A machine shop wants one robot to serve several large machine tools standing in a row. The castings it must load and unload weigh up to 350 kg with their gripper, too much for people to lift at this rate. It needs a heavy six-axis industrial robot arm on a linear floor track, working unattended in two shifts among chips and coolant splash.

The control cabinet stands apart and already exists. It supplies 380 V three-phase and 24 V, and cuts both torque and brake supply in an emergency; the arm must then hold its load. If the controls fail, the laden carriage must be caught at full speed at either end. The unit stands on a concrete slab. It arrives folded and is handled by crane or fork truck.

The maker builds heavy machinery, with its own welding and machining shop and a foundry nearby. None of its mills takes a piece as long as the track, and the volume doesn't pay for permanent moulds or press tools. This is a middle-priced machine: cost matters, but less than lost production.

| Target | Value |
|---|---|
| Volume | 60 a year |
| Payload | 350 kg, centred on the tool axis, 300 mm off the tool flange |
| Reach, vertical axis to wrist centre | 3.3 m, to the nearest 0.1 m |
| Turn about the vertical | ±180° |
| Usable travel on the track | at least 1.9 m, at 1 m/s |
| Joint speeds | main axes 55°/s, wrist axes 85°/s, or more |
| Repeatability | 0.3 mm |
| Space at floor level | 4.9 × 1.3 m |
| Height, folded | 2.8 m at most |
| Mass without load | 4.5 t at most |
| Mean power | 12 kW |
| Tool interface | ISO 9409-1-200-6-M12 |

---

**1. What the load does at full reach**

I estimate 468 kg for elbow, forearm and wrist, so 818 kg hangs beyond the elbow. The worst held moments are:

- Shoulder, from the elbow's load: 818 × 9.81 × 1.3 m × cos 21° = 9.7 kN m. Lower arm and link add about 2.0, giving 11.7.
- Elbow, wrist straight: 350 × 9.81 × 2.22 m = 7.6 kN m. The forearm's own weight adds about 2.6, giving 10.2.
- Wrist: 350 × 9.81 × 0.57 m = 1.96 kN m, or 2.03 with the wrist's weight.
- Overturning at the vertical axis: 22 + 1.5 t × 9.81 × 0.4 m = 28 kN m.

I take 3.5 t as the moving mass on the track.

**2. Splitting the shoulder's moment between two drives**

In a serial arm, axis 2 would carry the whole 22 kN m, and the elbow's motor and reducer as well. I use a parallelogram instead. Lower arm (1300 mm), 540 mm crank, link and elbow lever keep the forearm's angle while axis 2 moves. Both drives sit at the shoulder, facing each other. Axis 2 then holds 11.7 kN m and axis 3 the rest. The reducers are sized to do without a balancing cylinder.

At its flattest, the parallelogram has 19.5° between crank and lower arm, and the link pulls with 10.2 / (0.54 × sin 19.5°) = 57 kN. At the elbow that force acts 305 mm from the axis 2 reducer's face: 17 kN m, against a bearing rating of 12.7. So a toroidal roller bearing joins crank and lower arm 6 mm from the link's plane and returns the force there.

**3. Motors and reducers**

Motor torque is taken through the gearing at 80% (track 90%), or the reducer's rating if that is less. The amplifiers limit the peaks of axes 2 and 3 further, to what the linkage is built for.

| Axis | Must hold | Rated / peak | Speed |
|---|---|---|---|
| Track | no static load | 4.9 / 12.3 kN | 1 m/s |
| 1 | no static load | 8.8 / 21.8 kN m | 78°/s |
| 2 | 11.7 | 12.5 / 22.5 | 65°/s |
| 3 | 10.2 | 12.5 / 17.5 | 65°/s |
| 4 | 2.03 | 2.46 / 6.37 | 97°/s |
| 5 | 2.03 | 1.60 / 4.0 | 100°/s |
| 6 | no static load | 1.0 / 2.5 | 160°/s |

Every arm axis is driven through a bought cycloidal reducer. Its own bearings carry the joint, except at the elbow, which turns on taper roller bearings. Axis 1's takes 44 kN m against the 28 above. The brakes hold 85 × 275 = 23.4 kN m each on axes 2 and 3, and at least 22 × 207 = 4.6 on axes 4 and 5.

Axis 2 runs at 94% of its rating on estimated masses, and 67 kg more at the elbow would use up the rest. The masses must be confirmed before release, or it needs a larger drive.

Axis 3 has the motor and reducer of axis 2, with the grease outlet mirrored. The next smaller pair is rated 9.8 kN m and would run at 104% in the worst pose. When its brake stops a moving arm, the link can see up to 23.4 / (0.54 × sin 19.5°) = 130 kN. That makes some 110 MPa in its bent middle, under half of the 250 MPa at which ductile iron 400-15 yields.

Axis 5 is the compromise. A larger reducer would widen the wrist, so the one drawn runs at 127% of its rating in the worst pose. Its motor can sustain the load: 14.3 × 207 × 0.8 = 2.37 kN m. The payload still calls for a reducer rated above 2.03 kN m; the wrist gets wider and heavier, and the moments in part 1 must be summed again.

**4. A full turn with a hard stop**

A fixed stop as wide as its lug would take some degrees from the turn. Here the turret's lug swings a loose dog 14° to either side, against one of two horns on the base. That leaves the full ±180°.

**5. A straight track from a shop that can't mill it**

Two 160 × 200 × 10 box beams are joined by six cross members. With 53 kN at mid-span between feet 1080 mm apart, a beam bends 0.18 mm and sees 39 MPa.

The frame is welded and stress-relieved first. Flat-bar seats are then shimmed true, stitch-welded and ground to 21.5 mm. One rail is screwed down against a row of 13 dowels; the carriage sets the other parallel. Six size 45 blocks carry the carriage, the worst with about 30 kN against a 94.5 kN rating.

**6. Driving and catching 3.5 t**

A ball screw loses: one of about 40 mm diameter would whirl near 600 rpm over 3 m, and 1 m/s at a 40 mm lead needs 1500. A module 4 rack and 28-tooth pinion have no such limit. Peak thrust gives 12.3 / 3.5 = 3.5 m/s². A jack screw sets the backlash and backs the drive plate.

At full speed the carriage holds ½ × 3500 × 1² = 1750 J. Two buffers at each end take 900 J each. Software limits lie 200 mm before the buffers, and a switch cam trips 145 mm before them.

**7. The cable loop outruns the frame**

The chain's bend moves half as far as the carriage, and with the buffers crushed its loop ends 2392 mm from the track's middle. The frame ends at 1975. Longer beams would cost more than a sheet trough, so the trough runs on to 2450 inside a steel guard.

**8. Cables and oil**

- Power and signal trunks run through the chain and under the carriage to two connectors on the arm's base.
- The harness rises through hollow reducers on axes 1 and 4, where it twists instead of bending. It crosses axes 2 and 3 on their centre lines.
- The axis 6 cables bow freely between two clamps.
- A pump oils the six blocks, and the rack through a felt pinion.

**9. Making it at 60 a year**

- Base, turret, arm links and wrist: sand-cast ductile iron. Patterns pay at this volume, and hollow shapes keep the mass down. Castings have draft and 3 mm of stock on their main machined faces, and most have holes for clamping to the machine.
- Frame, riser and brackets: mainly S355, sawn or laser-cut, then welded. Most threads are cut after welding.
- Track covers and troughs: DC01 sheet, laser-cut, bent and powder-coated, with their edges broken.
- Pivot shafts, spacers and tool flange: 42CrMo4, turned; bearing and seal seats ground.
- Gears: 16MnCr5, hobbed and case-hardened, with ground bores.
- Bought: motors, reducers, gearbox, rails, rack, chain, buffers, bearings, seals, pump and connectors.

The forearm is two castings, a 459 mm tube and a front part that puts the wrist centre 908 mm further on. A shorter tube would make a shorter arm from the same forearm pattern.

**10. Assembly and service**

1. Anchor the floor plates; set the frame on its studs and level it.
2. Fit rack, cams, troughs, rails and blocks, then carriage, end stops, buffers and covers.
3. Add track drive, riser, chain and loop guard.
4. Bolt down the base; add the axis 1 reducer, turret and motor.
5. Join lower arm and crank on the bench and lower them between the turret's cheeks. The crane holds them until both shoulder motors are on, since only the motors' brakes keep arm and crank from dropping.
6. Add elbow housing, link and tube, then the forearm and wrist, built as one unit.
7. Route the harness, fill the grease, set each axis to zero with an 8 mm gauge pin and test the brakes.

A shoulder reducer comes out sideways, after its motor, adapter and cover. The arm must be supported first. Each reducer has grease ports at its motor side and an outlet at the other end.

**11. Check against the brief**

| Target | Verdict |
|---|---|
| 350 kg at 300 mm | Missed for continuous holding in the worst pose: axis 5 at 127% of rated torque, within peak. Before release it must get the larger reducer that part 3 calls for, and a wrist to suit. Axis 2's margin is open too |
| Reach 3.3 m | Met: 400 + 1300 cos 21° + √(1650² + 265²) = 3285 mm |
| Turn ±180° | Met: with the dog swung aside, the lug has over 6 mm to spare at 180° |
| Travel 1.9 m at 1 m/s | Met: 2550 between buffers, 2150 usable; 3000 rpm / 16 on the 112 mm pinion gives 1.1 m/s |
| Joint speeds | Met: slowest main axis 65°/s against 55, slowest wrist axis 97°/s against 85 |
| Repeatability 0.3 mm | To be tested |
| Floor 4.9 × 1.3 m | Met: the fixed parts take 4441 × 1182 mm, and the cable duct makes it 4825 mm at the right end of travel, or 4885 with the buffers crushed. The duct juts only 510 mm out from the carriage, just enough to cover its cables and arms; one of 820 mm would make it 5135 |
| Folded height 2.8 m | Met: 2526 mm |
| Mass 4.5 t | Estimated at 4.0 t; to be weighed |
| Mean power 12 kW | To be tested on the real cycle; the nameplates add up to 37.5 kW |
| Tool interface | Met: six M12 on a 200 mm circle, 125 H7 pilot, 12 H7 pin hole |
| Holding on power loss | To be tested; by the sums above, the brakes hold more than each axis needs |
| Catching the carriage | Missed if the switch fails: 1800 J barely covers the carriage's 1750 and leaves nothing for the motor's spinning rotor or its push, 12.3 kN × 60 mm = 740 J, so the overtravel switch must first have cut the torque and set the brake. Before release, longer buffers must take all three without the switch; their size is to be worked out and tested, and 250 mm of spare travel gives them room |
| 60 a year, middle price | Processes suit the volume; not costed |
| Two shifts among chips and coolant | Not shown: the rails have covers and the joints seals, but the rack lies open and needs a cover. The motors' protection class and the reducers' life are to be worked out |
| Crane or fork truck | Eye bolts and fork pockets are drawn; the load on them and the folded arm's balance must be calculated |
| Concrete slab | Open until the anchors' pull in an emergency stop, and the slab it needs, are known |
| Existing cabinet | Motors run on its 380 V, brakes on its 24 V; the buyer must say whether its amplifiers give the 65 A peak of axis 1 and can limit those of axes 2 and 3 as part 3 asks |

The arm's reducers are made to order, so their supplier must confirm the ratings.

None of the changes called for above is in the model yet: it still has the axis 5 reducer rated in part 3, the shorter buffers and the open rack.

design.py (build123d, millimetres) builds the pieces and their assembly, and ends with product, the parts list, where each made piece names the folder of its shop programs. Its other words: bodies: what moves as one, the first standing still; joins: how the copies of a body hold; joints: a tree, each at 0 in the pose drawn; stops: copies that meet at the end of a range; loops: pins that close a linkage; couples: gears, screws, belts and cables; followers: pushed along until they touch; cables: drawn only; order: each copy with the way it comes from, and how far; show: about six seconds of the product at work; stands: false if it is held, hung or bolted down; mounted: what a wall, door or bench holds; pushed: stays until it is moved on; yearly: how many are made in a year; spec: the ratings, loads, sizes and flows of such a product; drives: what moves each axis; tools: tool points with their payload; tolerances: datums, sizes and fits that matter, by piece. Part 1 of 5:

FILE: design.py
"""Heavy six-axis parallel-link arm (350 kg, 3.3 m) on a welded floor track."""

import functools
import math
from collections import namedtuple

from build123d import *


# ---------------------------------------------------------------- axes
AXIS_1_X = 370  # axis 1 from the middle of the track
SHOULDER_OUT, SHOULDER_UP = 400, 921  # axis 2 from axis 1 and from the arm's foot
LOWER_ARM, CRANK = 1300, 540  # the sides of the parallelogram
FOREARM, FOREARM_UP = 1650, 265  # wrist centre from the elbow, along and across the forearm
FLANGE_DOWN = 270  # tool flange from the wrist centre
LOWER_ARM_ANGLE, CRANK_ANGLE, FOREARM_ANGLE = 29, 9.5, 7.5  # above +x, folded for transport

# ---------------------------------------------------------------- shop sizes
STOCK = 3  # on cast faces that are machined
LEAD_IN = 1  # chamfer at the mouth of each seat
SHEET_BREAK, PLATE_BREAK, CAST_BREAK = 0.25, 0.5, 1.5  # chamfers on the cut edges that a hand meets
DRAFT = 1.5
TOOLING = 9  # holes by which a casting is screwed to the machine's plate
BACK_FACE = 6  # width of the side cutter that faces the back of a flange
PLAY = 0.1  # on the diameter of a pilot, and between the parts of a bought unit
PITCH = {3: 0.5, 4: 0.7, 5: 0.8, 6: 1, 8: 1.25, 10: 1.5, 12: 1.75, 16: 2, 20: 2.5}
CORE = {3: 2.5, 4: 3.3, 5: 4.2, 6: 5, 8: 6.8, 10: 8.5, 12: 10.2, 16: 14, 20: 17.5}
CLEAR = {3: 3.4, 4: 4.5, 5: 5.5, 6: 6.6, 8: 9, 10: 11, 12: 13.5, 16: 17.5, 20: 22}
HEAD = {3: 5.5, 4: 7, 5: 8.5, 6: 10, 8: 13, 10: 16, 12: 18, 16: 24, 20: 30}
SINK = {6: 11, 8: 15, 10: 18, 12: 20, 16: 26, 20: 33}
KEY_SIZE = {3: 2.5, 4: 3, 5: 4, 6: 5, 8: 6, 10: 8, 12: 10, 16: 14, 20: 17}
PLUG_M, SMALL_PLUG_M = 12, 8  # grease plugs
MASTER = 8  # each axis has a pair of reamed holes that take this gauge pin at its zero
BASE_DOWEL, ARM_DOWEL, RACK_DOWEL, RAIL_DOWEL = (16, 40), (12, 24), (8, 30), (8, 16)  # diameter and length
DIAMOND_PLAY, DIAMOND_PRESS = 0.05, 0.03  # under size on the head of a diamond dowel, over size (p6) on its shank
BUSH_SMALL, BUSH_LARGE = 62, 90  # holes for the rubber bushes that guide the cables
KEYWAY = {22: (6, 2.8), 28: (8, 3.3), 35: (10, 3.3), 55: (16, 4.3)}  # DIN 6885: width, depth in the hub

# Frames whose z points out of a face
DOWN = Rot(180, 0, 0)
NEAR = Rot(90, 0, 0)
FAR = NEAR * Rot(0, 180, 0)
AFT = Plane.YZ.location
FRONT = AFT * Rot(0, 180, 0)
HERE = Location()
UP = (Align.CENTER, Align.CENTER, Align.MIN)
CUT = Mode.SUBTRACT
BOTH = (-1, 1)


# ---------------------------------------------------------------- features
def lift(z):
    return Pos(0, 0, z)


def spin(angle):
    return Rot(0, 0, angle)


def polar(radius, angle):
    return radius * math.cos(math.radians(angle)), radius * math.sin(math.radians(angle))


def around(frame, radius, angles):
    return [frame * Pos(*polar(radius, a)) for a in angles]


def circle(frame, radius, count, start=0):
    return around(frame, radius, [start + 360 * k / count for k in range(count)])


def grid(frame, xs, ys):
    return [frame * Pos(x, y) for x in xs for y in ys]


def pair(half, middle=0):
    return middle - half, middle + half


def moved_by(places, z):
    return [p * lift(z) for p in places]


def barrel(d, z0, z1, at=HERE, mode=Mode.ADD):
    with Locations(at * lift(z0)):
        Cylinder(d / 2, z1 - z0, align=UP, mode=mode)


def stack(steps, at=HERE, grow=0, mode=Mode.ADD):
    """Cylinders (d, z0, z1) on one axis."""
    for d, z0, z1 in steps:
        barrel(d + grow, z0 - grow, z1 + grow, at, mode)


def block(xs, ys, zs, at=HERE, mode=Mode.ADD):
    with Locations(at * Pos(min(xs), min(ys), min(zs))):
        Box(*(abs(b - a) for a, b in (xs, ys, zs)), align=Align.MIN, mode=mode)


def outline(corners):
    """A face through corners (x, y) or (x, y, radius)."""
    with BuildSketch() as face:
        Polygon(*[c[:2] for c in corners], align=None)
        for c in corners:
            if len(c) > 2:
                fillet(face.vertices().sort_by_distance((*c[:2], 0))[0], c[2])
    return face.sketch


def rounded(xs, ys, radius):
    return outline([(xs[0], ys[0], radius), (xs[1], ys[0], radius), (xs[1], ys[1], radius), (xs[0], ys[1], radius)])


def stadium(x0, x1, r):
    with BuildSketch() as face:
        with Locations(((x0 + x1) / 2, 0)):
            SlotCenterToCenter(x1 - x0, 2 * r)
    return face.sketch


def prism(face, z0, z1, at=HERE, edge=0, taper=0):
    """The face drawn from z0 to z1; edge rounds both rims."""
    with BuildPart() as solid:
        extrude(lift(z0) * face, z1 - z0, dir=(0, 0, 1), taper=taper)
        if edge:
            rims = solid.faces().sort_by(Axis.Z)
            fillet(rims[0].edges() + rims[-1].edges(), edge)
    return at * solid.part


def across(face, y0, y1, edge=0):
    """A side view (x, z) drawn from y0 to y1."""
    return prism(face, -max(y0, y1), -min(y0, y1), NEAR, edge)


def spun(corners, at=HERE):
    """The half section (radius, z) turned about z."""
    with BuildPart() as solid:
        revolve(NEAR * outline(corners), Axis.Z)
    return at * solid.part


def section(x, y0, y1, z0, z1, r, parting):
    """A rounded rectangle across x. With a parting at that y, its upper and lower sides have draft."""
    def spot(y, z):
        lean = 0 if parting is None else abs(y - parting) * math.tan(math.radians(DRAFT))
        return Vector(x, y, z - math.copysign(lean, z - (z0 + z1) / 2))

    arcs = []
    for k, (y, z) in enumerate(((y1 - r, z1 - r), (y0 + r, z1 - r), (y0 + r, z0 + r), (y1 - r, z0 + r))):
        arcs.append([spot(y + u, z + v) for u, v in (polar(r, 90 * k + a) for a in (0, 45, 90))])
    edges = []
    for k, arc in enumerate(arcs):
        side = [arc[2], arcs[(k + 1) % 4][0]]
        if parting is not None and k % 2 == 0:
            side.insert(1, spot(parting, z0 if k else z1))
        edges += [Edge.make_three_point_arc(*arc), *(Edge.make_line(a, b) for a, b in zip(side, side[1:]))]
    return Wire(edges)


def even(rows, count):
    """Rows at even steps, on curves that pass through the given ones and never overshoot them."""
    rates = [[(v - u) / (b[0] - a[0]) for u, v in zip(a, b)] for a, b in zip(rows, rows[1:])]
    slopes = [rates[0], *([2 * p * q / (p + q) if p * q > 0 else 0 for p, q in zip(a, b)] for a, b in zip(rates, rates[1:])), rates[-1]]
    out = []
    for i in range(count):
        x = rows[0][0] + (rows[-1][0] - rows[0][0]) * i / (count - 1)
        k = max(j for j in range(len(rows) - 1) if rows[j][0] <= x)
        h = rows[k + 1][0] - rows[k][0]
        t = (x - rows[k][0]) / h
        out.append([(1 + 2 * t) * (1 - t) ** 2 * a + t * (1 - t) ** 2 * h * p + t * t * (3 - 2 * t) * b + t * t * (t - 1) * h * q
                    for a, b, p, q in zip(rows[k], rows[k + 1], slopes[k], slopes[k + 1])])
    return out


def lofted(rows, count=14, parting=None, at=HERE):
    """A smooth body along x through rows (x, y0, y1, z0, z1, corner radius)."""
    sections = [section(*r[:5], min(r[5], (r[2] - r[1]) / 2 - 1, (r[4] - r[3]) / 2 - 1), parting) for r in even(rows, count)]
    return at * Solid.make_loft(sections)


# A machined feature. Its place lies on the finished face, with z pointing out of the metal.
Cut = namedtuple("Cut", "kind place d depth more")


def drilled(places, d, depth):
    return [Cut("drill", p, d, depth, 0) for p in places]


def tapped(places, m, depth, through=False):
    return [Cut("tap", p, m, depth, depth if through else depth + 3 * PITCH[m]) for p in places]


def ported(places, wall, m=PLUG_M):
    """A grease port: the thread of its plug, drilled on through the wall."""
    return [Cut("tap", p, m, m + 5, wall) for p in places]


def reamed(places, d, depth):
    return [Cut("ream", p, d, depth, 0) for p in places]


def dowelled(places, dowel, depth=0):
    """Each side of a joint takes half of the dowel."""
    return reamed(places, dowel[0], depth or dowel[1] / 2 + 2)


def sunk(places, d, depth):
    return [Cut("sink", p, d, depth, 0) for p in places]


def faced(place, d, inner=0, stock=STOCK):
    return [Cut("face", place, d, stock, inner)]


def padded(places, size, stock=STOCK, band=0):
    """A milled rectangle, or a band of that width along its edge."""
    return [Cut("pad", p, size, stock, band) for p in places]


def bored(place, d, depth, cored):
    return [Cut("bore", place, d, depth, cored)]


def broken(place, size, edge, corner=0):
    """A chamfer on the outer rim of a face: a diameter, or the sides of a rectangle with that corner radius."""
    return [Cut("rim", place, size, edge, corner)]


def cutter(kind, d, depth, more):
    if kind == "rim" and more:
        with BuildPart() as frame:
            beyond, kept = (rounded(pair(d[0] / 2 + k), pair(d[1] / 2 + k), more + k) for k in (2, 1))
            add(prism(beyond, -depth - 1, 1))
            add(prism(kept, -depth - 1, 1, taper=45), mode=CUT)
        return frame.part
    if kind == "pad":
        with BuildSketch() as pad:
            RectangleRounded(*d, 10)
            if more:
                Rectangle(d[0] - 2 * more, d[1] - 2 * more, mode=CUT)
        return prism(pad.sketch, 0, depth + 1)
    if kind == "slot":
        return prism(stadium(*pair((d[0] - d[1]) / 2), d[1] / 2), -depth - 1, 1)
    r = d / 2
    if kind == "rim":
        return spun([(r - depth - 1, 1), (r + 1, -depth - 1), (r + 1, 1)])
    if kind in ("back", "groove"):
        width = BACK_FACE if kind == "back" else depth
        return spun([(more / 2, 0), (r, 0), (r, width), (more / 2, width)])
    if kind == "spigot":
        return spun([(more / 2, 0), (r, 0), (r, depth + 1), (more / 2 - LEAD_IN - 1, depth + 1), (more / 2, depth - LEAD_IN)])
    wall = {"face": [(r, depth + 1), (r, 0)],
            "bore": [(r + LEAD_IN + 0.5, 0.5), (r, -LEAD_IN), (r, -depth)]}.get(kind, [(r, 0.5), (r, -depth)])
    if kind == "tap" and more > depth:
        wall += [(CORE[d] / 2, -depth), (CORE[d] / 2, -more)]
    return spun([(0, wall[-1][1]), *wall[::-1], (0, wall[0][1])])


def machine(cuts):
    """Takes the machined features out of the part that is being built."""
    for shape in dict.fromkeys((c.kind, *c[2:]) for c in cuts):
        tool = cutter(*shape)
        add([c.place * tool for c in cuts if (c.kind, *c[2:]) == shape], mode=CUT)


def finished(blank, cuts):
    with BuildPart() as piece:
        add(blank)
        machine(cuts)
    return piece.part


def casting(skin, hollows):
    with BuildPart() as piece:
        add(skin)
        for hollow in hollows:
            add(hollow, mode=CUT)
    return piece.part


def turned_section(outer, inner=()):
    """The half section of steps (d, z0, z1), with each outside corner chamfered."""
    wall = [(d / 2, z) for d, z0, z1 in outer for z in (z0, z1)]
    wall += [(d / 2, z) for d, z0, z1 in inner[::-1] for z in (z1, z0)] or [(0, outer[-1][2]), (0, outer[0][1])]
    corners = []
    for a, b, c in zip(wall[-1:] + wall[:-1], wall, wall[1:] + wall[:1]):
        u, v = Vector(*a) - Vector(*b), Vector(*c) - Vector(*b)
        if b[0] and v.cross(u).Z > 0:
            corners += [tuple(Vector(*b) + w.normalized() * LEAD_IN)[:2] for w in (u, v)]
        else:
            corners.append(b)
    return corners


Gear = namedtuple("Gear", "module teeth width bore hub", defaults=[None])
Hub = namedtuple("Hub", "d length washer t m screw")  # it seats on the shaft's shoulder; its end washer, and the screw in the shaft's end
BACKLASH = 0.1


def gear_face(gear):
    """Involute teeth, 20 degrees, with a tooth on +x."""
    m, z = gear.module, gear.teeth
    pitch, pressure = m * z / 2, math.radians(20)
    base, root, tip = pitch * math.cos(pressure), pitch - 1.25 * m, pitch + m

    def half(r):
        roll = math.acos(min(base / r, 1))
        return math.degrees((math.pi * m / 2 - BACKLASH) / (2 * pitch) + math.tan(pressure) - pressure - math.tan(roll) + roll)

    start, blend = max(base, root), math.degrees(0.37 * m / root) * (base > root)  # the hob rounds a pinion's roots
    foot = half(root) + blend
    radii = [start + (tip - start) * f for f in (0, 0.1, 0.3, 0.6, 1)]
    edges = []
    for k in range(z):
        a = 360 * k / z
        for side in BOTH:
            edges.append(Edge.make_spline([Vector(*polar(r, a + side * half(r))) for r in radii]))
            if start > root:
                edges.append(Edge.make_three_point_arc(*[polar(r, a + side * (half(root) + k * blend)) for r, k in ((start, 0), (root + 0.11 * m, 0.42), (root, 1))]))
        edges.append(Edge.make_line(polar(tip, a - half(tip)), polar(tip, a + half(tip))))
        edges.append(Edge.make_line(polar(root, a + foot), polar(root, a + 360 / z - foot)))
    return Face(Wire(edges))


def gear_steps(gear):
    outer = ([(gear.hub.d, -gear.hub.length, 0)] if gear.hub else []) + [(gear.module * (gear.teeth + 2), 0, gear.width)]
    return outer, [(gear.bore, outer[0][1], gear.width)]


def make_gear(gear, keyed=False, inner=None, cuts=(), groove=None):
    outer, bore = gear_steps(gear)
    with BuildPart() as wheel:
        add(spun(turned_section(outer, inner or bore)))
        add(prism(gear_face(gear), *bore[0][1:]), mode=Mode.INTERSECT)
        if keyed:
            keyway(*bore[0])
        if groove:
            barrel(*groove, mode=CUT)
        machine(cuts)
    return wheel.part


def keyway(shaft, z0, z1):
    width, depth = KEYWAY[shaft]
    block((0, shaft / 2 + depth), pair(width / 2), (z0, z1), mode=CUT)


def key_top(shaft):
    return shaft / 2 + KEYWAY[shaft][1] - 0.3


def key(shaft, z0, z1):
    block((0, key_top(shaft)), pair(KEYWAY[shaft][0] / 2 - 0.01), (z0, z1))


def bent_section(legs, t, r):
    """Sheet of thickness t, with inside radius r, left of the line through legs: each corner turns left."""
    points = [Vector(*p) for p in legs]
    sides = [Vector(0, 0, 1).cross((b - a).normalized()) * t for a, b in zip(points, points[1:])]
    inside = [p + s for p, s in zip(points, [sides[0], *(a + b for a, b in zip(sides, sides[1:])), sides[-1]])]

    def run(line, radius):
        return [(p.X, p.Y, radius)[:3 if 0 < k < len(line) - 1 else 2] for k, p in enumerate(line)]

    return outline(run(points, r + t) + run(inside, r)[::-1])


# ---------------------------------------------------------------- taper roller bearing 30211
TAPER_BORE = 55  # bore
TAPER_OD = 100  # outside diameter
TAPER_T = 22.75  # width in all, back to back
TAPER_B = 21  # width of the inner ring
TAPER_CW = 18  # width of the outer ring
TAPER_RI = 2  # inner ring: corner radius at the back, smallest
TAPER_RO = 1.5  # outer ring: corner radius at the back, smallest
TAPER_ROLLER = 10.6  # roller diameter, middle
TAPER_N = 20  # rollers
TAPER_ANGLE = 14.931  # outer raceway from the axis
TAPER_LEAN = 13.149  # roller axis from the shaft's axis
TAPER_APEX = -154.252  # height where the cones meet
TAPER_S = 170.338  # from there to the roller's middle


def make_taper_outer_ring():
    slope = math.tan(math.radians(TAPER_ANGLE))
    with BuildPart() as ring:
        Cylinder(TAPER_OD / 2, TAPER_CW, align=(Align.CENTER, Align.CENTER, Align.MIN))
        fillet(ring.edges().filter_by(GeomType.CIRCLE).sort_by(Axis.Z)[0], TAPER_RO)
        Cone(0.04 - TAPER_APEX * slope, 0.04 + (TAPER_CW - TAPER_APEX) * slope, TAPER_CW, align=(Align.CENTER, Align.CENTER, Align.MIN), mode=Mode.SUBTRACT)
    return ring.part


def make_taper_inner_ring():
    half = math.radians(TAPER_ANGLE - TAPER_LEAN)  # the roller's own taper
    slope = math.tan(math.radians(TAPER_LEAN) - half)
    long = 0.68 * TAPER_B
    low, high = TAPER_T - 0.87 * TAPER_B, TAPER_T - 0.19 * TAPER_B  # the raceway lies between two ribs
    r_low, r_high = (low - TAPER_APEX) * slope + 0.05, (high - TAPER_APEX) * slope + 0.05
    cage = (TAPER_BORE + TAPER_OD) / 4 + 0.2 * TAPER_ROLLER
    flare = 0.41 * TAPER_B * math.tan(math.radians(TAPER_LEAN))
    with BuildPart() as ring:
        with Locations((0, 0, (low + high) / 2)):
            Cone(cage - flare, cage + flare, 0.82 * TAPER_B)
            Cone(cage - flare - 0.12 * TAPER_ROLLER, cage + flare - 0.12 * TAPER_ROLLER, 0.82 * TAPER_B, mode=Mode.SUBTRACT)
        with Locations(*[Rot(0, 0, 360 * k / TAPER_N) * Pos(0, 0, TAPER_APEX) * Rot(0, TAPER_LEAN, 0) * Pos(0, 0, TAPER_S) for k in range(TAPER_N)]):
            Cone((TAPER_S - long / 2) * math.tan(half), (TAPER_S + long / 2) * math.tan(half), long)
        with BuildSketch(Plane.XZ):
            Polygon((TAPER_BORE / 2, TAPER_T - TAPER_B), (r_low + 0.12 * TAPER_ROLLER, TAPER_T - TAPER_B), (r_low + 0.12 * TAPER_ROLLER, low), (r_low, low), (r_high, high),
                    (r_high + 0.35 * TAPER_ROLLER, high), (r_high + 0.35 * TAPER_ROLLER, TAPER_T), (TAPER_BORE / 2, TAPER_T), align=None)
        revolve(axis=Axis.Z)
        fillet(ring.edges().filter_by(GeomType.CIRCLE).group_by(Axis.Z)[-1].sort_by(SortBy.RADIUS)[0], TAPER_RI)
    return ring.part


# ---------------------------------------------------------------- track frame
BEAM_HALF, BEAM_W, BEAM_H, BEAM_WALL, BEAM_R = 1925, 160, 200, 10, 15
BEAM_Y, BEAM_Z = 402, 35  # its middle, its underside
BEAM_IN, BEAM_OUT, BEAM_TOP = BEAM_Y - BEAM_W / 2, BEAM_Y + BEAM_W / 2, BEAM_Z + BEAM_H
CAP_T, CAP_INSET, STOP_T = 20, 4, 30
TRACK_HALF = BEAM_HALF + CAP_T
MEMBER_W, MEMBER_H, MEMBER_WALL, MEMBER_R, MEMBER_PITCH, MEMBER_Z = 100, 80, 8, 16, 750, 42
MEMBER_XS = [(k - 2.5) * MEMBER_PITCH for k in range(6)]
FOOT_XS = [(k - 1.5) * 1080 for k in range(4)]
FOOT_L, FOOT_W, FOOT_T, FOOT_Z, FOOT_BOLT_Y, FOOT_BOLT_PITCH = 250, 90, 20, 46, 52, 57
GUSSET_T, GUSSET_H, GUSSET_X = 12, 87, 112
FLOOR_L, FLOOR_W, FLOOR_T, ANCHOR_X = 440, 130, 20, 185
# No mill of the shop takes the frame. It is welded and stress-relieved without its seats; these are then shimmed true to a laser line, which takes out the beams' bow,
# stitch-welded and ground. The cover posts go on last, and the levelling feet pull out what the stitches leave
SEAT_FLAT, SEAT_T, SEAT_HALF, SEAT_OUT = 22, 21.5, 1915, 445
RAIL_SEAT_W, RACK_SEAT_W = 100, 180
RAIL_Y, RAIL_Z, RAIL_HALF, RAIL_PITCH = 385, BEAM_TOP + SEAT_T, 1912, 105
RAIL_W, RAIL_H, RAIL_SINK, BLOCK_H, BLOCK_W, BLOCK_L, BLOCK_HOLES = 45, 38, 17, 60, 120, 171, (40, 50)  # profile rail 45
RAIL_XS = [k * RAIL_PITCH for k in range(-18, 19)]
RAIL_PINS = grid(HERE, RAIL_XS[::3], ((RAIL_W + RAIL_DOWEL[0]) / 2 - RAIL_Y,))  # the master rail is screwed down against these
COVER_T, COVER_R, COVER_LOW, COVER_TOP, COVER_IN = 2, 16, 155, 393, 372  # the edge is rolled
COVER_L = TRACK_HALF - 1
COVER_SCREW_XS, COVER_SCREW_Z, COVER_TOP_YS = [(k - 1.5) * 616 for k in range(4)], 184, (404, 432)
POST_T, POST_W, POST_Y, POST_IN = 6, 50, 458, 395
POST_XS = [middle + x for middle in pair(TRACK_HALF / 2) for x in (COVER_SCREW_XS[0], 0, COVER_SCREW_XS[-1])]
BUFFER_Y, BUFFER_Z, BUFFER_D, BUFFER_H = 380, 340, 80, 80  # a pair takes the 1750 J of the loaded carriage at full speed
TROUGH_T, TROUGH_L, TROUGH_W, TROUGH_H, TROUGH_Y = 3, MEMBER_PITCH - 2, 270, 108, 140
TROUGH_Z, TROUGH_HOLES = MEMBER_Z + MEMBER_H, (350, 60)
TROUGH_XS = [x + MEMBER_PITCH / 2 for x in MEMBER_XS[:-1]]
CAM_L, CAM_W, CAM_H, CAM_Z, CAM_LEAD = 150, 12, 30, 200, 145  # the switch trips that far before each buffer
FRAME_EARTH = Pos(0, -150, MEMBER_H)

# ---------------------------------------------------------------- carriage
CARRIAGE_XS, CARRIAGE_HALF, CARRIAGE_T, CARRIAGE_NOSE = (-510, 730), 448, 40, (-450, 314)
STRIKER_T, STRIKER_SINK, STRIKER_NOTCH_Y = 12, 7, 332  # a plate at each corner of the carriage meets its buffer's whole face
BLOCK_SEAT, BLOCK_SINK, BLOCK_XS = 3, 13, (-250, 190, 630)
CARRIAGE_Z = RAIL_Z + BLOCK_H - BLOCK_SEAT
DECK = CARRIAGE_Z + CARRIAGE_T
STROKE = (BUFFER_H - TRACK_HALF - CARRIAGE_NOSE[0], TRACK_HALF - BUFFER_H - CARRIAGE_XS[1])
DRIVE_X, DRIVE_Y, DRIVE_PLATE_T, DRIVE_PLATE = -350, -204, 15, (150, 110)
GEARBOX_W, GEARBOX_PILOT, GEARBOX_H, GEARBOX_FLANGE, GEARBOX_PCD = 180, 160, 241, 22, 215
TRACK_PINION = Gear(4, 28, 40, 55, Hub(88, 42, 72, 8, 20, 40))
RACK_TEETH, RACK_SIZE, RACK_HOLE_BACK = 240, 39, 14  # module 4 rack, 3 m
RACK_STEP = math.pi * TRACK_PINION.module
RACK_Y = DRIVE_Y - TRACK_PINION.module * TRACK_PINION.teeth / 2  # pitch line
RACK_X = DRIVE_X - 4 * RACK_STEP
RACK_HOLES = [Pos((k - 11.5) * 10 * RACK_STEP, TRACK_PINION.module - RACK_SIZE + RACK_HOLE_BACK) for k in range(24)]
RACK_PINS = [Pos(x * RACK_STEP, RACK_HOLES[0].position.Y) for x in (-110, 0, 110)]  # finish-reamed with the rack in place
FELT = Gear(4, 20, 32, 12.2)  # the felt pinion that oils the rack
OILER_AT, OILER_T, OILER_HOLE = Pos(DRIVE_X + 19 * RACK_STEP, RACK_Y + FELT.module * FELT.teeth / 2), 8, 95
JACK_AT, JACK_L, JACK_BAR = Pos(DRIVE_X + 20, DRIVE_Y + DRIVE_PLATE[1] + 20), 70, 20
JACK_SCREW = Pos(0, JACK_BAR / 2, 9) * FAR
MASTER_TRACK = Pos(-25, -308)
RISER_W, RISER_R, RISER_T, RISER_BOX, RISER_WALL, RISER_RIB, RISER_RIB_AT = 700, 60, 22, 560, 15, 62, 195  # top and foot are faced after welding
RISER_FOOT_W, RISER_OPENING, RISER_SEAT, RISER_BAND = 644, 500, 2, 112  # the foot leaves the blocks' screws free
FOOT_OF_ARM = 524
RISER_H = FOOT_OF_ARM - DECK + RISER_SEAT - 2 * RISER_T
CHAIN_PITCH, CHAIN_H, CHAIN_W, CHAIN_PLATE, CHAIN_BEND, CHAIN_UPPER, CHAIN_LOWER = 94, 94, 236, 14, 8, 10, 26
CHAIN_END, CHAIN_FOOT, CHAIN_STILL = -380, 6, 14  # the moving end; the thickness of the end plates; the links next to the anchor
CHAIN_R = CHAIN_PITCH / 2 / math.sin(math.pi / 2 / CHAIN_BEND)
CHAIN_LOW = TROUGH_Z + TROUGH_T + CHAIN_H / 2
CHAIN_HIGH = CHAIN_LOW + 2 * CHAIN_R
CHAIN_TURN = CHAIN_END - (CHAIN_UPPER + 0.5) * CHAIN_PITCH
# The chain's bend moves half as far as the carriage. Past the frame's end it rolls on a further length of trough, inside a guard
BUFFER_STROKE, LOOP_ROOM, NOSE_ROOM = 60, 60, 25  # with the buffers crushed, the guard reaches past the loop and clears the carriage
LOOP_END = CHAIN_TURN + (STROKE[0] - BUFFER_STROKE) / 2 - CHAIN_R - CHAIN_H / 2
GUARD_XS = round(LOOP_END - LOOP_ROOM, -1), CARRIAGE_XS[0] + STROKE[0] - BUFFER_STROKE - NOSE_ROOM
EXTENSION_XS = GUARD_XS[0], TROUGH_XS[0] - MEMBER_PITCH + TROUGH_L / 2
(GUARD_X, GUARD_L), (EXTENSION_X, EXTENSION_L) = (((a + b) / 2, b - a) for a, b in (GUARD_XS, EXTENSION_XS))
GUARD_T, GUARD_R, GUARD_H, GUARD_FOOT, GUARD_LIP, ROOF_T = 5, 8, 750, 80, 40, 3
EXTENSION_BOLTS = grid(lift(TROUGH_T), (TROUGH_XS[0] - MEMBER_PITCH + TROUGH_HOLES[0] - EXTENSION_X,), pair(TROUGH_HOLES[1]))
GUARD_BOLT_XS, GUARD_BOLT_ZS, GUARD_ANCHOR_Y, ROOF_BOLT_Y = pair(GUARD_L / 2 - 50), (45, 80), 50, 26
# The cables in the chain: their place across it, and their diameter
IN_CHAIN = {"track power": (-85, 12), "track encoder": (-66, 8), "earth": (-48, 6), "power": (-15, 34), "signals": (25, 16), "switch": (60, 6), "pump": (80, 8)}
BRACKET_X, BRACKET_T, BRACKET_POST_YS = -440, 10, (5, 135)
BRACKET_POST = (40, 40, 4, 6)  # square tube: sides, wall, corner
BRACKET_TOP = CHAIN_HIGH - CHAIN_H / 2
BRACKET_POST_H = BRACKET_TOP - DECK - 2 * BRACKET_T
STAND_X, STAND_Y, STAND_T, STAND_W, STAND_H, STAND_FOOT = -365, 305, 8, 170, 345, 62
DUCT_T, DUCT_L, DUCT_W, DUCT_H, DUCT_Y, DUCT_RELIEF = 3, 510, 264, 80, -100, 9
DUCT_HOLE, DUCT_HOLE_D, DUCT_BOLT_D, DUCT_GAP = 260, 80, 8, 2
DUCT_ARM_XS, DUCT_ARM_W, DUCT_ARM_H = (-155, 500), 25, 40  # two bars under the carriage carry the duct
DUCT_ARM_YS, DUCT_ARM_BOLT_XS, DUCT_SCREW_XS = pair((DUCT_W - DUCT_ARM_W) / 2 - DUCT_T, DUCT_Y), (-130, -25), (60, 440)
CABLE_WAY, OIL_WAY = (-100, DUCT_Y), (-262, 255)  # through the carriage
TRUNKS = {"earth": -39, "power": -10, "signals": 28}  # their places across the clamps under the carriage
TRUNK_CLAMPS, TRUNK_DROP, TRUNK_CLAMP_H = grid(DOWN, (120, 390, 645), (-DUCT_Y,)), 44, 70
TRUNK_BOLTS = grid(HERE, (0,), pair(56))

BASE_BOLTS = [Pos(a * u, b * v) for u, v in ((290, 235), (235, 290)) for a in BOTH for b in BOTH]
RISER_BOLTS = grid(HERE, pair(318), (-265, -150, -50, 50, 150, 265))
BASE_PINS, RISER_PINS = [Pos(s * 255, s * 255) for s in BOTH], grid(HERE, pair(318), (0,))
OILER_BOLTS, JACK_BOLTS = grid(HERE, pair(60), (0,)), grid(HERE, pair(22), (0,))
BLOCK_BOLTS = [p for x in BLOCK_XS for y in pair(RAIL_Y) for p in grid(Pos(x, y), pair(BLOCK_HOLES[0]), pair(BLOCK_HOLES[1]))]
DRIVE_BOLTS = grid(HERE, pair(DRIVE_PLATE[0] - 22), (-80, 0, 80))
GEARBOX_BOLTS = circle(HERE, GEARBOX_PCD / 2, 4, 45)
BRACKET_BOLTS = grid(HERE, pair(25), (-45, 50, 90, 185))
CHAIN_BOLTS = grid(HERE, (0,), pair(TROUGH_HOLES[1], TROUGH_Y))
STAND_BOLTS = grid(HERE, pair(32), (-40,))
PUMP_BOLTS = grid(NEAR, pair(68), (STAND_H - 25,))
DUCT_BOLTS = [Pos(x, s * DUCT_W / 2, -CARRIAGE_T - DUCT_ARM_H / 2) * (FAR if s > 0 else NEAR) for s in BOTH for x in DUCT_SCREW_XS]
DUCT_ARM_BOLTS = [Pos(CARRIAGE_XS[1] + x, y) * DOWN for y in DUCT_ARM_YS for x in DUCT_ARM_BOLT_XS]
STOP_BOLTS = grid(HERE, pair(45), pair(75))
STRIKER_AT = [Pos(x, y, BUFFER_Z) * facing * lift(-STRIKER_T) for y in (BUFFER_Y, -BUFFER_Y) for x, facing in ((CARRIAGE_NOSE[0], FRONT), (CARRIAGE_XS[1], AFT))]
STRIKER_BOLTS = grid(HERE, pair(25), (CARRIAGE_Z + CARRIAGE_T / 2 - BUFFER_Z,))
SWITCH_X, SWITCH_L = 190, 60
SWITCH_AT = Pos(SWITCH_X, 297, CARRIAGE_Z) * DOWN
CAM_XS = [SWITCH_X + end + s * ((SWITCH_L + CAM_L) / 2 - CAM_LEAD) for s, end in zip(BOTH, STROKE)]
SWITCH_BOLTS = grid(HERE, pair(42), (0,))
CAM_BOLTS = grid(HERE, pair(50), (0,))


def tube_face(w, h, wall, r):
    with BuildSketch() as face:
        RectangleRounded(w, h, r)
        RectangleRounded(w - 2 * wall, h - 2 * wall, r - wall, mode=CUT)
    return face.sketch


def beam_cuts():
    """Along x about its own middle; the cover is on -y. Both beams are alike."""
    xs = [m + x for m in pair(TRACK_HALF / 2) for x in COVER_SCREW_XS]
    outside = grid(Pos(0, -BEAM_W / 2, COVER_SCREW_Z - BEAM_Z) * NEAR, xs, (0,))
    inside = [Pos(-x, BEAM_W / 2, CAM_Z - BEAM_Z) * FAR * p for x in CAM_XS for p in CAM_BOLTS]
    return tapped(outside, 6, BEAM_WALL, True) + tapped(inside, 6, BEAM_WALL, True)


def make_beam():
    return finished(prism(tube_face(BEAM_W, BEAM_H, BEAM_WALL, BEAM_R), -BEAM_HALF, BEAM_HALF, lift(BEAM_H / 2) * AFT), beam_cuts())


def member_cuts():
    return tapped([*grid(lift(MEMBER_H), pair(MEMBER_PITCH / 2 - TROUGH_HOLES[0]), pair(TROUGH_HOLES[1], TROUGH_Y)), FRAME_EARTH], 8, MEMBER_WALL, True)


def make_cross_member():
    return finished(prism(tube_face(MEMBER_W, MEMBER_H, MEMBER_WALL, MEMBER_R), -BEAM_IN, BEAM_IN, lift(MEMBER_H / 2) * NEAR), member_cuts())


def seat_bar(y0, y1):
    with BuildPart() as bar:
        block(pair(SEAT_HALF), (y0, y1), (0, SEAT_T))
    return bar.part


def rail_seat_cuts():
    """Its rail is set parallel to the other by the carriage."""
    return tapped(grid(lift(SEAT_T), RAIL_XS, (RAIL_Y,)), 12, SEAT_T, True)


def make_rail_seat():
    return finished(seat_bar(SEAT_OUT - RAIL_SEAT_W, SEAT_OUT), rail_seat_cuts())


def rack_seat_cuts():
    """The dowels of the master rail and of the rack are reamed in two parallel lines."""
    rack = Pos(RACK_X, RACK_Y, SEAT_T)
    return [*tapped(grid(lift(SEAT_T), RAIL_XS, (-RAIL_Y,)), 12, SEAT_T, True), *tapped([rack * p for p in RACK_HOLES], 8, SEAT_T, True),
            *dowelled([rack * p for p in RACK_PINS], RACK_DOWEL), *dowelled(moved_by(RAIL_PINS, SEAT_T), RAIL_DOWEL), *reamed([lift(SEAT_T) * MASTER_TRACK], MASTER, 15)]


def make_rack_seat():
    return finished(seat_bar(-SEAT_OUT, RACK_SEAT_W - SEAT_OUT), rack_seat_cuts())


# Flat pieces: the outline as it is cut, the thickness, and what is machined afterwards
Plate = namedtuple("Plate", "face t cuts")


def make_plate(plate, edge=0):
    with BuildPart() as blank:
        add(prism(plate.face, 0, plate.t))
        if edge:
            chamfer([e for side in blank.faces().filter_by(Axis.Z) for e in side.outer_wire().edges()], edge)
    return finished(blank.part, plate.cuts)


def pierced(face, *holes):
    """The face less round holes (places, d)."""
    with BuildSketch() as flat:
        add(face)
        for places, d in holes:
            with Locations(*places):
                Circle(d / 2, mode=CUT)
    return flat.sketch


def beam_cap():
    face = rounded(pair(BEAM_W / 2 - CAP_INSET), pair(BEAM_H / 2 - CAP_INSET), BEAM_R - CAP_INSET)
    return Plate(face, CAP_T, tapped([lift(CAP_T) * p for p in STOP_BOLTS], 16, CAP_T, True))


def make_beam_cap():
    return make_plate(beam_cap())


def end_stop():
    """About the beam's middle; it is turned over for the other side."""
    out, top = BEAM_W / 2 + COVER_T, COVER_TOP - BEAM_Z - BEAM_H / 2
    face = outline([(-out, -BEAM_H / 2, 5), (out, -BEAM_H / 2, 5), (out, top, COVER_R), (-out, top, COVER_R)])
    buffer = Pos(BUFFER_Y - BEAM_Y, BUFFER_Z - BEAM_Z - BEAM_H / 2, STOP_T)
    return Plate(face, STOP_T, drilled(moved_by(STOP_BOLTS, STOP_T), CLEAR[16], STOP_T) + tapped([buffer], 12, STOP_T, True))


def make_end_stop():
    return make_plate(end_stop())


def foot_plate():
    face = outline([(-FOOT_L / 2, 0), (-FOOT_L / 2, -FOOT_W, 4), (FOOT_L / 2, -FOOT_W, 4), (FOOT_L / 2, 0)])
    studs = grid(HERE, pair(FOOT_BOLT_PITCH), (-FOOT_BOLT_Y,))
    return Plate(pierced(face, (studs, 24)), FOOT_T, tapped([Pos(0, -FOOT_BOLT_Y, FOOT_T)], 20, FOOT_T, True))


def make_foot_plate():
    return make_plate(foot_plate())


def foot_gusset():
    return Plate(outline([(0, 0), (FOOT_W - 5, 0), (FOOT_W - 5, 10, 5), (18, GUSSET_H, 5), (0, GUSSET_H)]), GUSSET_T, [])


def make_foot_gusset():
    return make_plate(foot_gusset())


def floor_plate():
    anchors, studs = (grid(lift(FLOOR_T), pair(x), (0,)) for x in (ANCHOR_X, FOOT_BOLT_PITCH))
    return Plate(rounded(pair(FLOOR_L / 2), pair(FLOOR_W / 2, 8), 20), FLOOR_T, drilled(anchors, 18, FLOOR_T) + tapped(studs, 20, FLOOR_T, True))


def make_floor_plate():
    return make_plate(floor_plate(), SHEET_BREAK)


# Bent pieces, along x: the outside of their legs, thickness, inside radius, length and holes
Bent = namedtuple("Bent", "legs t r length cuts")


def make_bent(bent, edge=0):
    """edge breaks the rims of its four cut faces."""
    with BuildPart() as sheet:
        add(prism(bent_section(*bent[:3]), -bent.length / 2, bent.length / 2, AFT))
        if edge:
            chamfer(sheet.faces().sort_by(SortBy.AREA)[:4].edges(), edge)
        machine(bent.cuts)
    return sheet.part


def side_cover():
    y = -BEAM_OUT - COVER_T
    holes = grid(Pos(0, y, COVER_SCREW_Z) * NEAR, COVER_SCREW_XS, (0,)) + grid(lift(COVER_TOP), COVER_SCREW_XS[::3], [-k for k in COVER_TOP_YS])
    return Bent([(-COVER_IN, COVER_TOP), (y, COVER_TOP), (y, COVER_LOW)], COVER_T, COVER_R, COVER_L, drilled(holes, 8, COVER_T))


def make_side_cover():
    return make_bent(side_cover(), SHEET_BREAK)


def cover_post():
    top = COVER_TOP - COVER_T
    holes = tapped(grid(lift(top), (0,), [-y for y in COVER_TOP_YS]), 6, POST_T, True)
    return Bent([(-POST_IN, top), (-POST_Y, top), (-POST_Y, BEAM_TOP)], POST_T, 8, POST_W, holes)


def make_cover_post():
    return make_bent(cover_post())


def chain_trough():
    y = TROUGH_W / 2
    floor = grid(lift(TROUGH_T), pair(TROUGH_HOLES[0]), pair(TROUGH_HOLES[1]))
    walls = [p for s in BOTH for p in grid(Pos(0, s * y) * (FAR if s > 0 else NEAR), pair(TROUGH_L / 2 - 25), (45, 80))]
    return Bent([(-y, TROUGH_H), (-y, 0), (y, 0), (y, TROUGH_H)], TROUGH_T, TROUGH_T, TROUGH_L, drilled(floor, 10, TROUGH_T) + drilled(walls, 12, TROUGH_T))


def make_chain_trough():
    return make_bent(chain_trough(), SHEET_BREAK)


def extension_wall_bolts():
    return [p for s in BOTH for p in grid(Pos(GUARD_X - EXTENSION_X, s * (TROUGH_W / 2 - TROUGH_T)) * (NEAR if s > 0 else FAR), GUARD_BOLT_XS, GUARD_BOLT_ZS)]


def trough_extension():
    """One end lies on the last cross member; the guard's sides carry the rest."""
    return chain_trough()._replace(length=EXTENSION_L, cuts=drilled(EXTENSION_BOLTS, 10, TROUGH_T) + drilled(extension_wall_bolts(), 7, TROUGH_T))


def make_trough_extension():
    return make_bent(trough_extension(), SHEET_BREAK)


def loop_guard_side():
    """Its foot is shimmed to the levelled trough and anchored to the slab. Both sides are alike."""
    anchors = drilled(grid(lift(GUARD_T), GUARD_BOLT_XS, (GUARD_ANCHOR_Y,)), 18, GUARD_T)
    screws = grid(lift(TROUGH_Z) * NEAR, GUARD_BOLT_XS, GUARD_BOLT_ZS) + grid(lift(GUARD_H), GUARD_BOLT_XS, (ROOF_BOLT_Y,))
    return Bent([(GUARD_LIP, GUARD_H), (0, GUARD_H), (0, 0), (GUARD_FOOT, 0)], GUARD_T, GUARD_R, GUARD_L, anchors + tapped(screws, 6, GUARD_T, True))


def make_loop_guard_side():
    return make_bent(loop_guard_side(), SHEET_BREAK)


def roof_bolts():
    return grid(HERE, GUARD_BOLT_XS, pair(TROUGH_W / 2 + ROOF_BOLT_Y))


def loop_guard_roof():
    return Plate(pierced(rounded(pair(GUARD_L / 2), pair(TROUGH_W / 2 + GUARD_LIP), 4), (roof_bolts(), 7)), ROOF_T, [])


def make_loop_guard_roof():
    return make_plate(loop_guard_roof(), SHEET_BREAK)


def limit_cam():
    holes = [lift(CAM_W) * p for p in CAM_BOLTS]
    return Plate(rounded(pair(CAM_L / 2), pair(CAM_H / 2), 4), CAM_W, drilled(holes, CLEAR[6], CAM_W) + sunk(holes, SINK[6], 6))


def make_limit_cam():
    return make_plate(limit_cam())


def buffer_striker():
    holes = moved_by(STRIKER_BOLTS, STRIKER_T)
    return Plate(rounded(pair(BUFFER_D / 2), pair(BUFFER_D / 2), 8), STRIKER_T, drilled(holes, CLEAR[6], STRIKER_T) + sunk(holes, SINK[6], STRIKER_SINK))


def make_buffer_striker():
    return make_plate(buffer_striker())


def carriage_plate():
    (x0, x1), (nose, neck), y, top = CARRIAGE_XS, CARRIAGE_NOSE, CARRIAGE_HALF, lift(CARRIAGE_T)
    front, back = nose + STRIKER_T, x1 - STRIKER_T
    side = [(x1, STRIKER_NOTCH_Y, 5), (back, STRIKER_NOTCH_Y, 5), (back, y, 8), (front, y, 8), (front, neck, 8), (x0, neck, 8)]
    face = outline(side + [(c[0], -c[1], c[2]) for c in side[::-1]])
    face = pierced(face, ([Pos(DRIVE_X, DRIVE_Y)], GEARBOX_PILOT + 10), ([Pos(*CABLE_WAY)], BUSH_LARGE), ([Pos(*OIL_WAY)], BUSH_SMALL), ([OILER_AT], OILER_HOLE))
    blocks = [top * p for p in BLOCK_BOLTS]
    seats = [Pos(x, y, BLOCK_SEAT) * DOWN for x in BLOCK_XS for y in (-RAIL_Y - 15, RAIL_Y)]  # the master rail's blocks lie against their seats' inner wall
    riser = Pos(AXIS_1_X, 0, CARRIAGE_T - RISER_SEAT)
    return Plate(face, CARRIAGE_T, [
        *padded(seats, (BLOCK_L + 10, BLOCK_W + 30), BLOCK_SEAT), *padded([riser], (RISER_W + 12, RISER_FOOT_W + 12), RISER_SEAT, RISER_BAND),
        *drilled(blocks, CLEAR[12], CARRIAGE_T), *sunk(blocks, SINK[12], BLOCK_SINK),
        *tapped([riser * p for p in RISER_BOLTS], 20, CARRIAGE_T - RISER_SEAT, True), *dowelled([riser * p for p in RISER_PINS], BASE_DOWEL),
        *tapped([top * OILER_AT * p for p in OILER_BOLTS] + [top * JACK_AT * p for p in JACK_BOLTS], 8, 18),
        *tapped([at * p for at in TRUNK_CLAMPS for p in TRUNK_BOLTS], 8, 16), *reamed([top * MASTER_TRACK], MASTER, CARRIAGE_T + 1),
        *tapped([top * Pos(DRIVE_X, DRIVE_Y) * p for p in DRIVE_BOLTS], 12, 24),
        *drilled([top * Pos(DRIVE_X, DRIVE_Y) * p for p in GEARBOX_BOLTS], 24, CARRIAGE_T),  # room for the gearbox's screw heads
        *tapped([top * Pos(BRACKET_X, 0) * p for p in BRACKET_BOLTS], 8, 18),
        *tapped([top * Pos(STAND_X, STAND_Y) * p for p in STAND_BOLTS], 8, 18),
        *tapped(DUCT_ARM_BOLTS, 12, 20),
        *tapped([lift(-CARRIAGE_Z) * at * p for at in STRIKER_AT for p in STRIKER_BOLTS], 6, 14),
        *tapped([lift(-CARRIAGE_Z) * SWITCH_AT * p for p in SWITCH_BOLTS], 6, 14)])


def make_carriage_plate():
    return make_plate(carriage_plate())


def drive_plate():
    """Its oversize holes set the pinion's backlash."""
    face = pierced(rounded(pair(DRIVE_PLATE[0]), pair(DRIVE_PLATE[1]), 8), ([HERE], GEARBOX_PILOT - 6), (DRIVE_BOLTS, 14.5))
    top = lift(DRIVE_PLATE_T)
    return Plate(face, DRIVE_PLATE_T, bored(top, GEARBOX_PILOT, DRIVE_PLATE_T, GEARBOX_PILOT - 6) + drilled([top * p for p in GEARBOX_BOLTS], CLEAR[12], DRIVE_PLATE_T))


def make_drive_plate():
    return make_plate(drive_plate())


def make_track_pinion():
    return make_gear(TRACK_PINION, keyed=True)


def end_washer(gear):
    with BuildSketch() as face:
        Circle(gear.hub.washer / 2)
        Circle(CLEAR[gear.hub.m] / 2, mode=CUT)
    return Plate(face.sketch, gear.hub.t, [])


def make_track_pinion_washer():
    return make_plate(end_washer(TRACK_PINION))


def jack_block_cuts():
    return drilled(moved_by(JACK_BOLTS, JACK_BAR), CLEAR[8], JACK_BAR) + tapped([JACK_SCREW], 8, JACK_BAR, True)


def make_jack_block():
    """Its screw pushes the drive plate toward the rack, and backs it against the teeth's thrust."""
    with BuildPart() as jack:
        Box(JACK_L, JACK_BAR, JACK_BAR, align=UP)
        machine(jack_block_cuts())
    return jack.part


def oiler_plate():
    """The felt pinion hangs from it, and lifts out with it."""
    return Plate(pierced(rounded(pair(72), pair(55), 8), (OILER_BOLTS, CLEAR[8])), OILER_T, tapped([lift(OILER_T)], 10, OILER_T, True))


def make_oiler_plate():
    return make_plate(oiler_plate())


def riser_foot():
    with BuildSketch() as face:
        RectangleRounded(RISER_W, RISER_FOOT_W, 30)
        RectangleRounded(RISER_OPENING, RISER_OPENING, 40, mode=CUT)
    return Plate(face.sketch, RISER_T, drilled(moved_by(RISER_BOLTS, RISER_T), CLEAR[20], RISER_T) + dowelled([p * DOWN for p in RISER_PINS], BASE_DOWEL, RISER_T + 1))


def make_riser_foot():
    return make_plate(riser_foot())

def riser_top():
    """A driver reaches the foot's screws through it."""
    face = pierced(rounded(pair(RISER_W / 2), pair(RISER_W / 2), RISER_R), ([HERE], 460), (RISER_BOLTS, 25))
    rims = [c for side in (lift(RISER_T), DOWN) for c in broken(side, (RISER_W, RISER_W), PLATE_BREAK, RISER_R)]
    return Plate(face, RISER_T, rims + tapped(moved_by(BASE_BOLTS, RISER_T), 20, RISER_T, True) + dowelled(moved_by(BASE_PINS, RISER_T), BASE_DOWEL, RISER_T + 1))


def make_riser_top():
    return make_plate(riser_top())


def riser_wall():
    half = RISER_BOX / 2
    return Plate(outline([(-half, 0), (half - RISER_WALL, 0), (half - RISER_WALL, RISER_H), (-half, RISER_H)]), RISER_WALL, [])


def make_riser_wall():
    return make_plate(riser_wall())


def riser_rib():
    return Plate(outline([(0, 0), (RISER_RIB - 22, 0), (RISER_RIB - 22, RISER_H - 35, 20), (RISER_RIB, RISER_H - 8), (RISER_RIB, RISER_H), (0, RISER_H)]), RISER_WALL, [])


def make_riser_rib():
    return make_plate(riser_rib())


def bracket_foot():
    return Plate(pierced(rounded(pair(45), (-65, 205), 6), (BRACKET_BOLTS, 10)), BRACKET_T, [])


def make_bracket_foot():
    return make_plate(bracket_foot())


def bracket_head():
    face = rounded(pair(45), (-22, TROUGH_Y + CHAIN_W / 2), 6)
    return Plate(face, BRACKET_T, tapped([lift(BRACKET_T) * p for p in CHAIN_BOLTS], 8, BRACKET_T, True))


def make_bracket_head():
    return make_plate(bracket_head())


def make_bracket_post():
    return prism(tube_face(*BRACKET_POST), 0, BRACKET_POST_H)


def stand_outline(low, top):
    """A stem with a cross head for the pump."""
    side = [(50, low), (50, top - 50, 6), (STAND_W / 2, top - 50, 6), (STAND_W / 2, top, 6)]
    return outline(side + [(-c[0], *c[1:]) for c in side[::-1]])


def pump_stand():
    holes = drilled([lift(STAND_T) * p for p in STAND_BOLTS], 10, STAND_T) + drilled([Pos(0, -STAND_T) * p for p in PUMP_BOLTS], 9, STAND_T)
    return Bent([(-STAND_FOOT, 0), (0, 0), (0, STAND_H)], STAND_T, 10, STAND_W, holes)


def make_pump_stand():
    with BuildPart() as stand:
        add(make_bent(pump_stand()))
        add(across(stand_outline(0, STAND_H), -STAND_FOOT, 0), mode=Mode.INTERSECT)
    return stand.part


def make_cable_duct():
    """An upturned tray that takes the harness from under the carriage to the arm's connectors."""
    y, gap = DUCT_W / 2, DUCT_RELIEF
    with BuildPart() as duct:
        add(prism(bent_section([(y, -DUCT_H), (y, 0), (-y, 0), (-y, -DUCT_H)], DUCT_T, DUCT_T), DUCT_GAP, DUCT_L - gap, AFT))
        add(across(bent_section([(DUCT_L, -DUCT_H), (DUCT_L, 0), (DUCT_GAP, 0)], DUCT_T, DUCT_T), gap - y, y - gap))
        machine(drilled(DUCT_BOLTS, DUCT_BOLT_D, DUCT_T) + drilled([Pos(DUCT_HOLE, 0)], DUCT_HOLE_D, DUCT_T))
    return duct.part


def duct_arm_cuts():
    side = grid(Pos(0, -DUCT_ARM_W / 2) * NEAR, DUCT_SCREW_XS, (-DUCT_ARM_H / 2,))
    return drilled(grid(HERE, DUCT_ARM_BOLT_XS, (0,)), CLEAR[12], DUCT_ARM_H) + tapped(side, 6, DUCT_ARM_W, True)


def make_duct_arm():
    with BuildPart() as arm:
        block(DUCT_ARM_XS, pair(DUCT_ARM_W / 2), (-DUCT_ARM_H, 0))
        machine(duct_arm_cuts())
    return arm.part


# ---------------------------------------------------------------- motors and reducers, as the castings meet them
Motor = namedtuple("Motor", "side body cap pilot pcd screw flange shaft shaft_l key_l plug")
MAIN_MOTOR = Motor(176, 268, 72, 114.3, 200, 12, 20, 35, 79, 56, 200)  # 176 servo flange
TRACK_MOTOR = MAIN_MOTOR._replace(body=262, cap=50, plug=130)
SHOULDER_MOTOR = MAIN_MOTOR._replace(body=300)
WRIST_MOTOR = Motor(130, 170, 45, 110, 145, 8, 12, 22, 58, 40, 100)  # 130 servo flange
SHAFT_SHOULDER, CENTRE_HOLE = 6, {35: (12, 28), 22: (8, 19), 55: (20, 42)}  # from a motor's flange; DIN 332: thread and depth in a shaft's end

# A ring of screws: radius, angles, thread, length
Ring = namedtuple("Ring", "r angles m length")


def ring(r, count, m, length, start=0, skip=0):
    return Ring(r, [start + 360 * k / count for k in range(skip, count - skip)], m, length)


def ring_at(frame, screws):
    return around(frame, screws.r, screws.angles)


def motor_bolts(frame, motor):
    return circle(frame, motor.pcd / 2, 4, 45)


CASE_1, OUTPUT_1, PILOT_1, CARRIER_1 = ring(262, 24, 12, 45, 7.5), Ring(175, range(30, 331, 15), 16, 50), 460, 410
# Each side of the shoulder: the diameters of the turret's ring, the cover, and the reducer's flange, pilot and carrier; the screws of case and carrier
Shoulder = namedtuple("Shoulder", "ring cover flange pilot carrier case output")
SIDE_2 = Shoulder(456, 456, 456, 400, 350, ring(214, 32, 12, 75), ring(128, 18, 16, 130, 10))
SIDE_3 = SIDE_2  # the same reducer, with its outlet mirrored
SHOULDERS, NOSE_2 = {1: SIDE_2, -1: SIDE_3}, 110
PIN_1, PIN_4, PIN_JOINT, PIN_6 = Pos(-140, 0), Pos(0, 175), Pos(0, 132), Pos(75, 0)  # the dowels that clock turret, spacer tube, forearm and tool flange
CASE_4, OUTPUT_4, PILOT_4, CARRIER_4 = ring(175, 16, 12, 40, 11.25), ring(108, 12, 12, 120, 15, 1), 290, 280
CASE_5, OUTPUT_5, PILOT_5, NOSE_5 = ring(117, 20, 8, 20, 9), ring(62, 12, 10, 70, 15), 200, 60
CASE_6, OUTPUT_6, PILOT_6, NOSE_6 = ring(97, 20, 8, 20, 9), ring(75, 12, 10, 30, 15), 150, 50
PINION_1, WHEEL_1 = Gear(3, 22, 30, 35, Hub(58, 44, 46, 5, 12, 25)), Gear(3, 72, 25, 110)
PINION_W, WHEEL_4 = Gear(2, 22, 22, 22, Hub(38, 31, 32, 4, 8, 20)), Gear(2, 83, 18, 66)
IDLER_5, WHEEL_5 = Gear(2, 86, 24, 51.98), Gear(2, 80, 18, 28)
WHEEL_1_SCREWS, WHEEL_4_SCREWS = ring(70, 6, 8, 25, 30), ring(42, 6, 6, 20, 30)


def case_fixing(side):
    """Four screws that hold a shoulder reducer by itself, under its cover."""
    return ring(side.case.r, 4, 10, 40, 180 / len(side.case.angles))


def carrier_pin(side):
    return Pos(side.output.r, 0)


def shoulder_outlet(s, d):
    """Where the old grease leaves a shoulder reducer: at its output end, toward the back."""
    return spin(90 + 70 * s) * Pos(d / 2, 0, -62) * AFT


def centres(a, b):
    return a.module * (a.teeth + b.teeth) / 2


MOTOR_1_OFF, MOTOR_4_OFF = centres(PINION_1, WHEEL_1), centres(PINION_W, WHEEL_4)
IDLER_X = centres(WHEEL_5, IDLER_5)
MOTOR_5_X = IDLER_X + centres(IDLER_5, PINION_W)


def make_axis_1_pinion():
    return make_gear(PINION_1, keyed=True)


def make_wrist_pinion():
    return make_gear(PINION_W, keyed=True)


def make_axis_1_pinion_washer():
    return make_plate(end_washer(PINION_1))


def make_wrist_pinion_washer():
    return make_plate(end_washer(PINION_W))


def wheel_cuts(gear, screws):
    top = ring_at(lift(gear.width), screws)
    return drilled(top, CLEAR[screws.m], gear.width) + sunk(top, SINK[screws.m], screws.m + 1)


def make_axis_1_centre_gear():
    return make_gear(WHEEL_1, cuts=wheel_cuts(WHEEL_1, WHEEL_1_SCREWS))


def make_axis_4_centre_gear():
    return make_gear(WHEEL_4, cuts=wheel_cuts(WHEEL_4, WHEEL_4_SCREWS))


def make_axis_5_input_gear():
    return make_gear(WHEEL_5, keyed=True)


# DIN 471 and 472: the groove's diameter and width; the ring's thickness, lug and back
Clip = namedtuple("Clip", "groove slot t lug back")
CLIP_25, CLIP_28, CLIP_52 = Clip(23.9, 1.3, 1.2, 4.4, 3), Clip(26.6, 1.6, 1.5, 4.7, 3.2), Clip(55, 2.15, 2, 6.7, 4.7)
CLIP_100, CLIP_150 = Clip(97.5, 1.3, 1.2, 0, 4.8), Clip(153.7, 1.6, 1.5, 0, 5.7)  # light flat-wire rings, without lugs
IDLER_BEARING_W = 15  # 6205
IDLER_BORE = [(46, 0, 3), (IDLER_5.bore, 3, IDLER_5.width)]
IDLER_PIN = [(25.06, -24, 0), (31, 0, 12), (24.99, 12, 31)]  # the bearing's standing ring slides on (g6), between shoulder and circlip


def clip_groove(clip, z):
    return clip.groove, z, z + clip.slot


IDLER_GROOVE, PIN_GROOVE = clip_groove(CLIP_52, IDLER_BORE[1][1] + IDLER_BEARING_W), clip_groove(CLIP_25, IDLER_PIN[2][1] + IDLER_BEARING_W)


def grooved(shaft, groove):
    with BuildPart() as part:
        add(shaft)
        add(lift(groove[1]) * make_ring(groove[0], 2 * groove[0], groove[2] - groove[1]), mode=CUT)
    return part.part


def make_axis_5_idler():
    return make_gear(IDLER_5, inner=IDLER_BORE, groove=IDLER_GROOVE)


def make_idler_pin():
    return grooved(spun(turned_section(IDLER_PIN)), PIN_GROOVE)


# ---------------------------------------------------------------- base
BASE_W, BASE_PAD, BASE_FLANGE, BASE_H, BASE_SPOT = 690, 4, 40, 205, 2
BASE_PADS = grid(DOWN, pair(272), pair(272))
BOX_X, BOX_H, BOX_WINDOW, BOX_MIDDLE = 510, 222, (190, 66), 112
BOX_FACE = Pos(BOX_X, 0, BOX_MIDDLE) * AFT
PANEL_BOLTS = grid(HERE, (-212, 0, 212), pair(82))
BASE_EARTH = Pos(470, 180, BOX_H - BASE_SPOT)
EYE_BOLTS = grid(lift(BASE_FLANGE - BASE_SPOT), pair(297), pair(297))
MARK_TOP, MASTER_1, STOP_SEAT = BASE_H - 10, Pos(-301, 0), spin(122) * Pos(323, 0, BASE_H - 17)
BASE_DRAIN = Pos(470, 258, 70) * FAR  # a hose leads to it from the bottom of the axis 1 reducer
# The stop of axis 1 is a dog that the turret's lug swings against one of two horns, so that the axis has its full turn
DOG_AT, DOG_L, DOG_W, DOG_T, DOG_SWING, HORN_D = Pos(463, 0, 230), 170, 32, 25, 14, 48
DOG_SCREW, DOG_SCREW_SINK = (20, 30, 16, 22), 4.7  # ISO 7379: shoulder, its length, thread, its length
HORNS = [DOG_AT * spin(-s * DOG_SWING) * Pos(-135, s * (DOG_W + HORN_D) / 2) for s in BOTH]


def box_plan(wall):
    side = [(200, 208 - wall), (360 + wall / 2, 208 - wall, 20), (425 + wall / 2, 258 - wall, 20), (BOX_X + 6 - wall * 1.3, 258 - wall, 12)]
    return outline([(c[0], -c[1], *c[2:]) for c in side] + side[::-1])
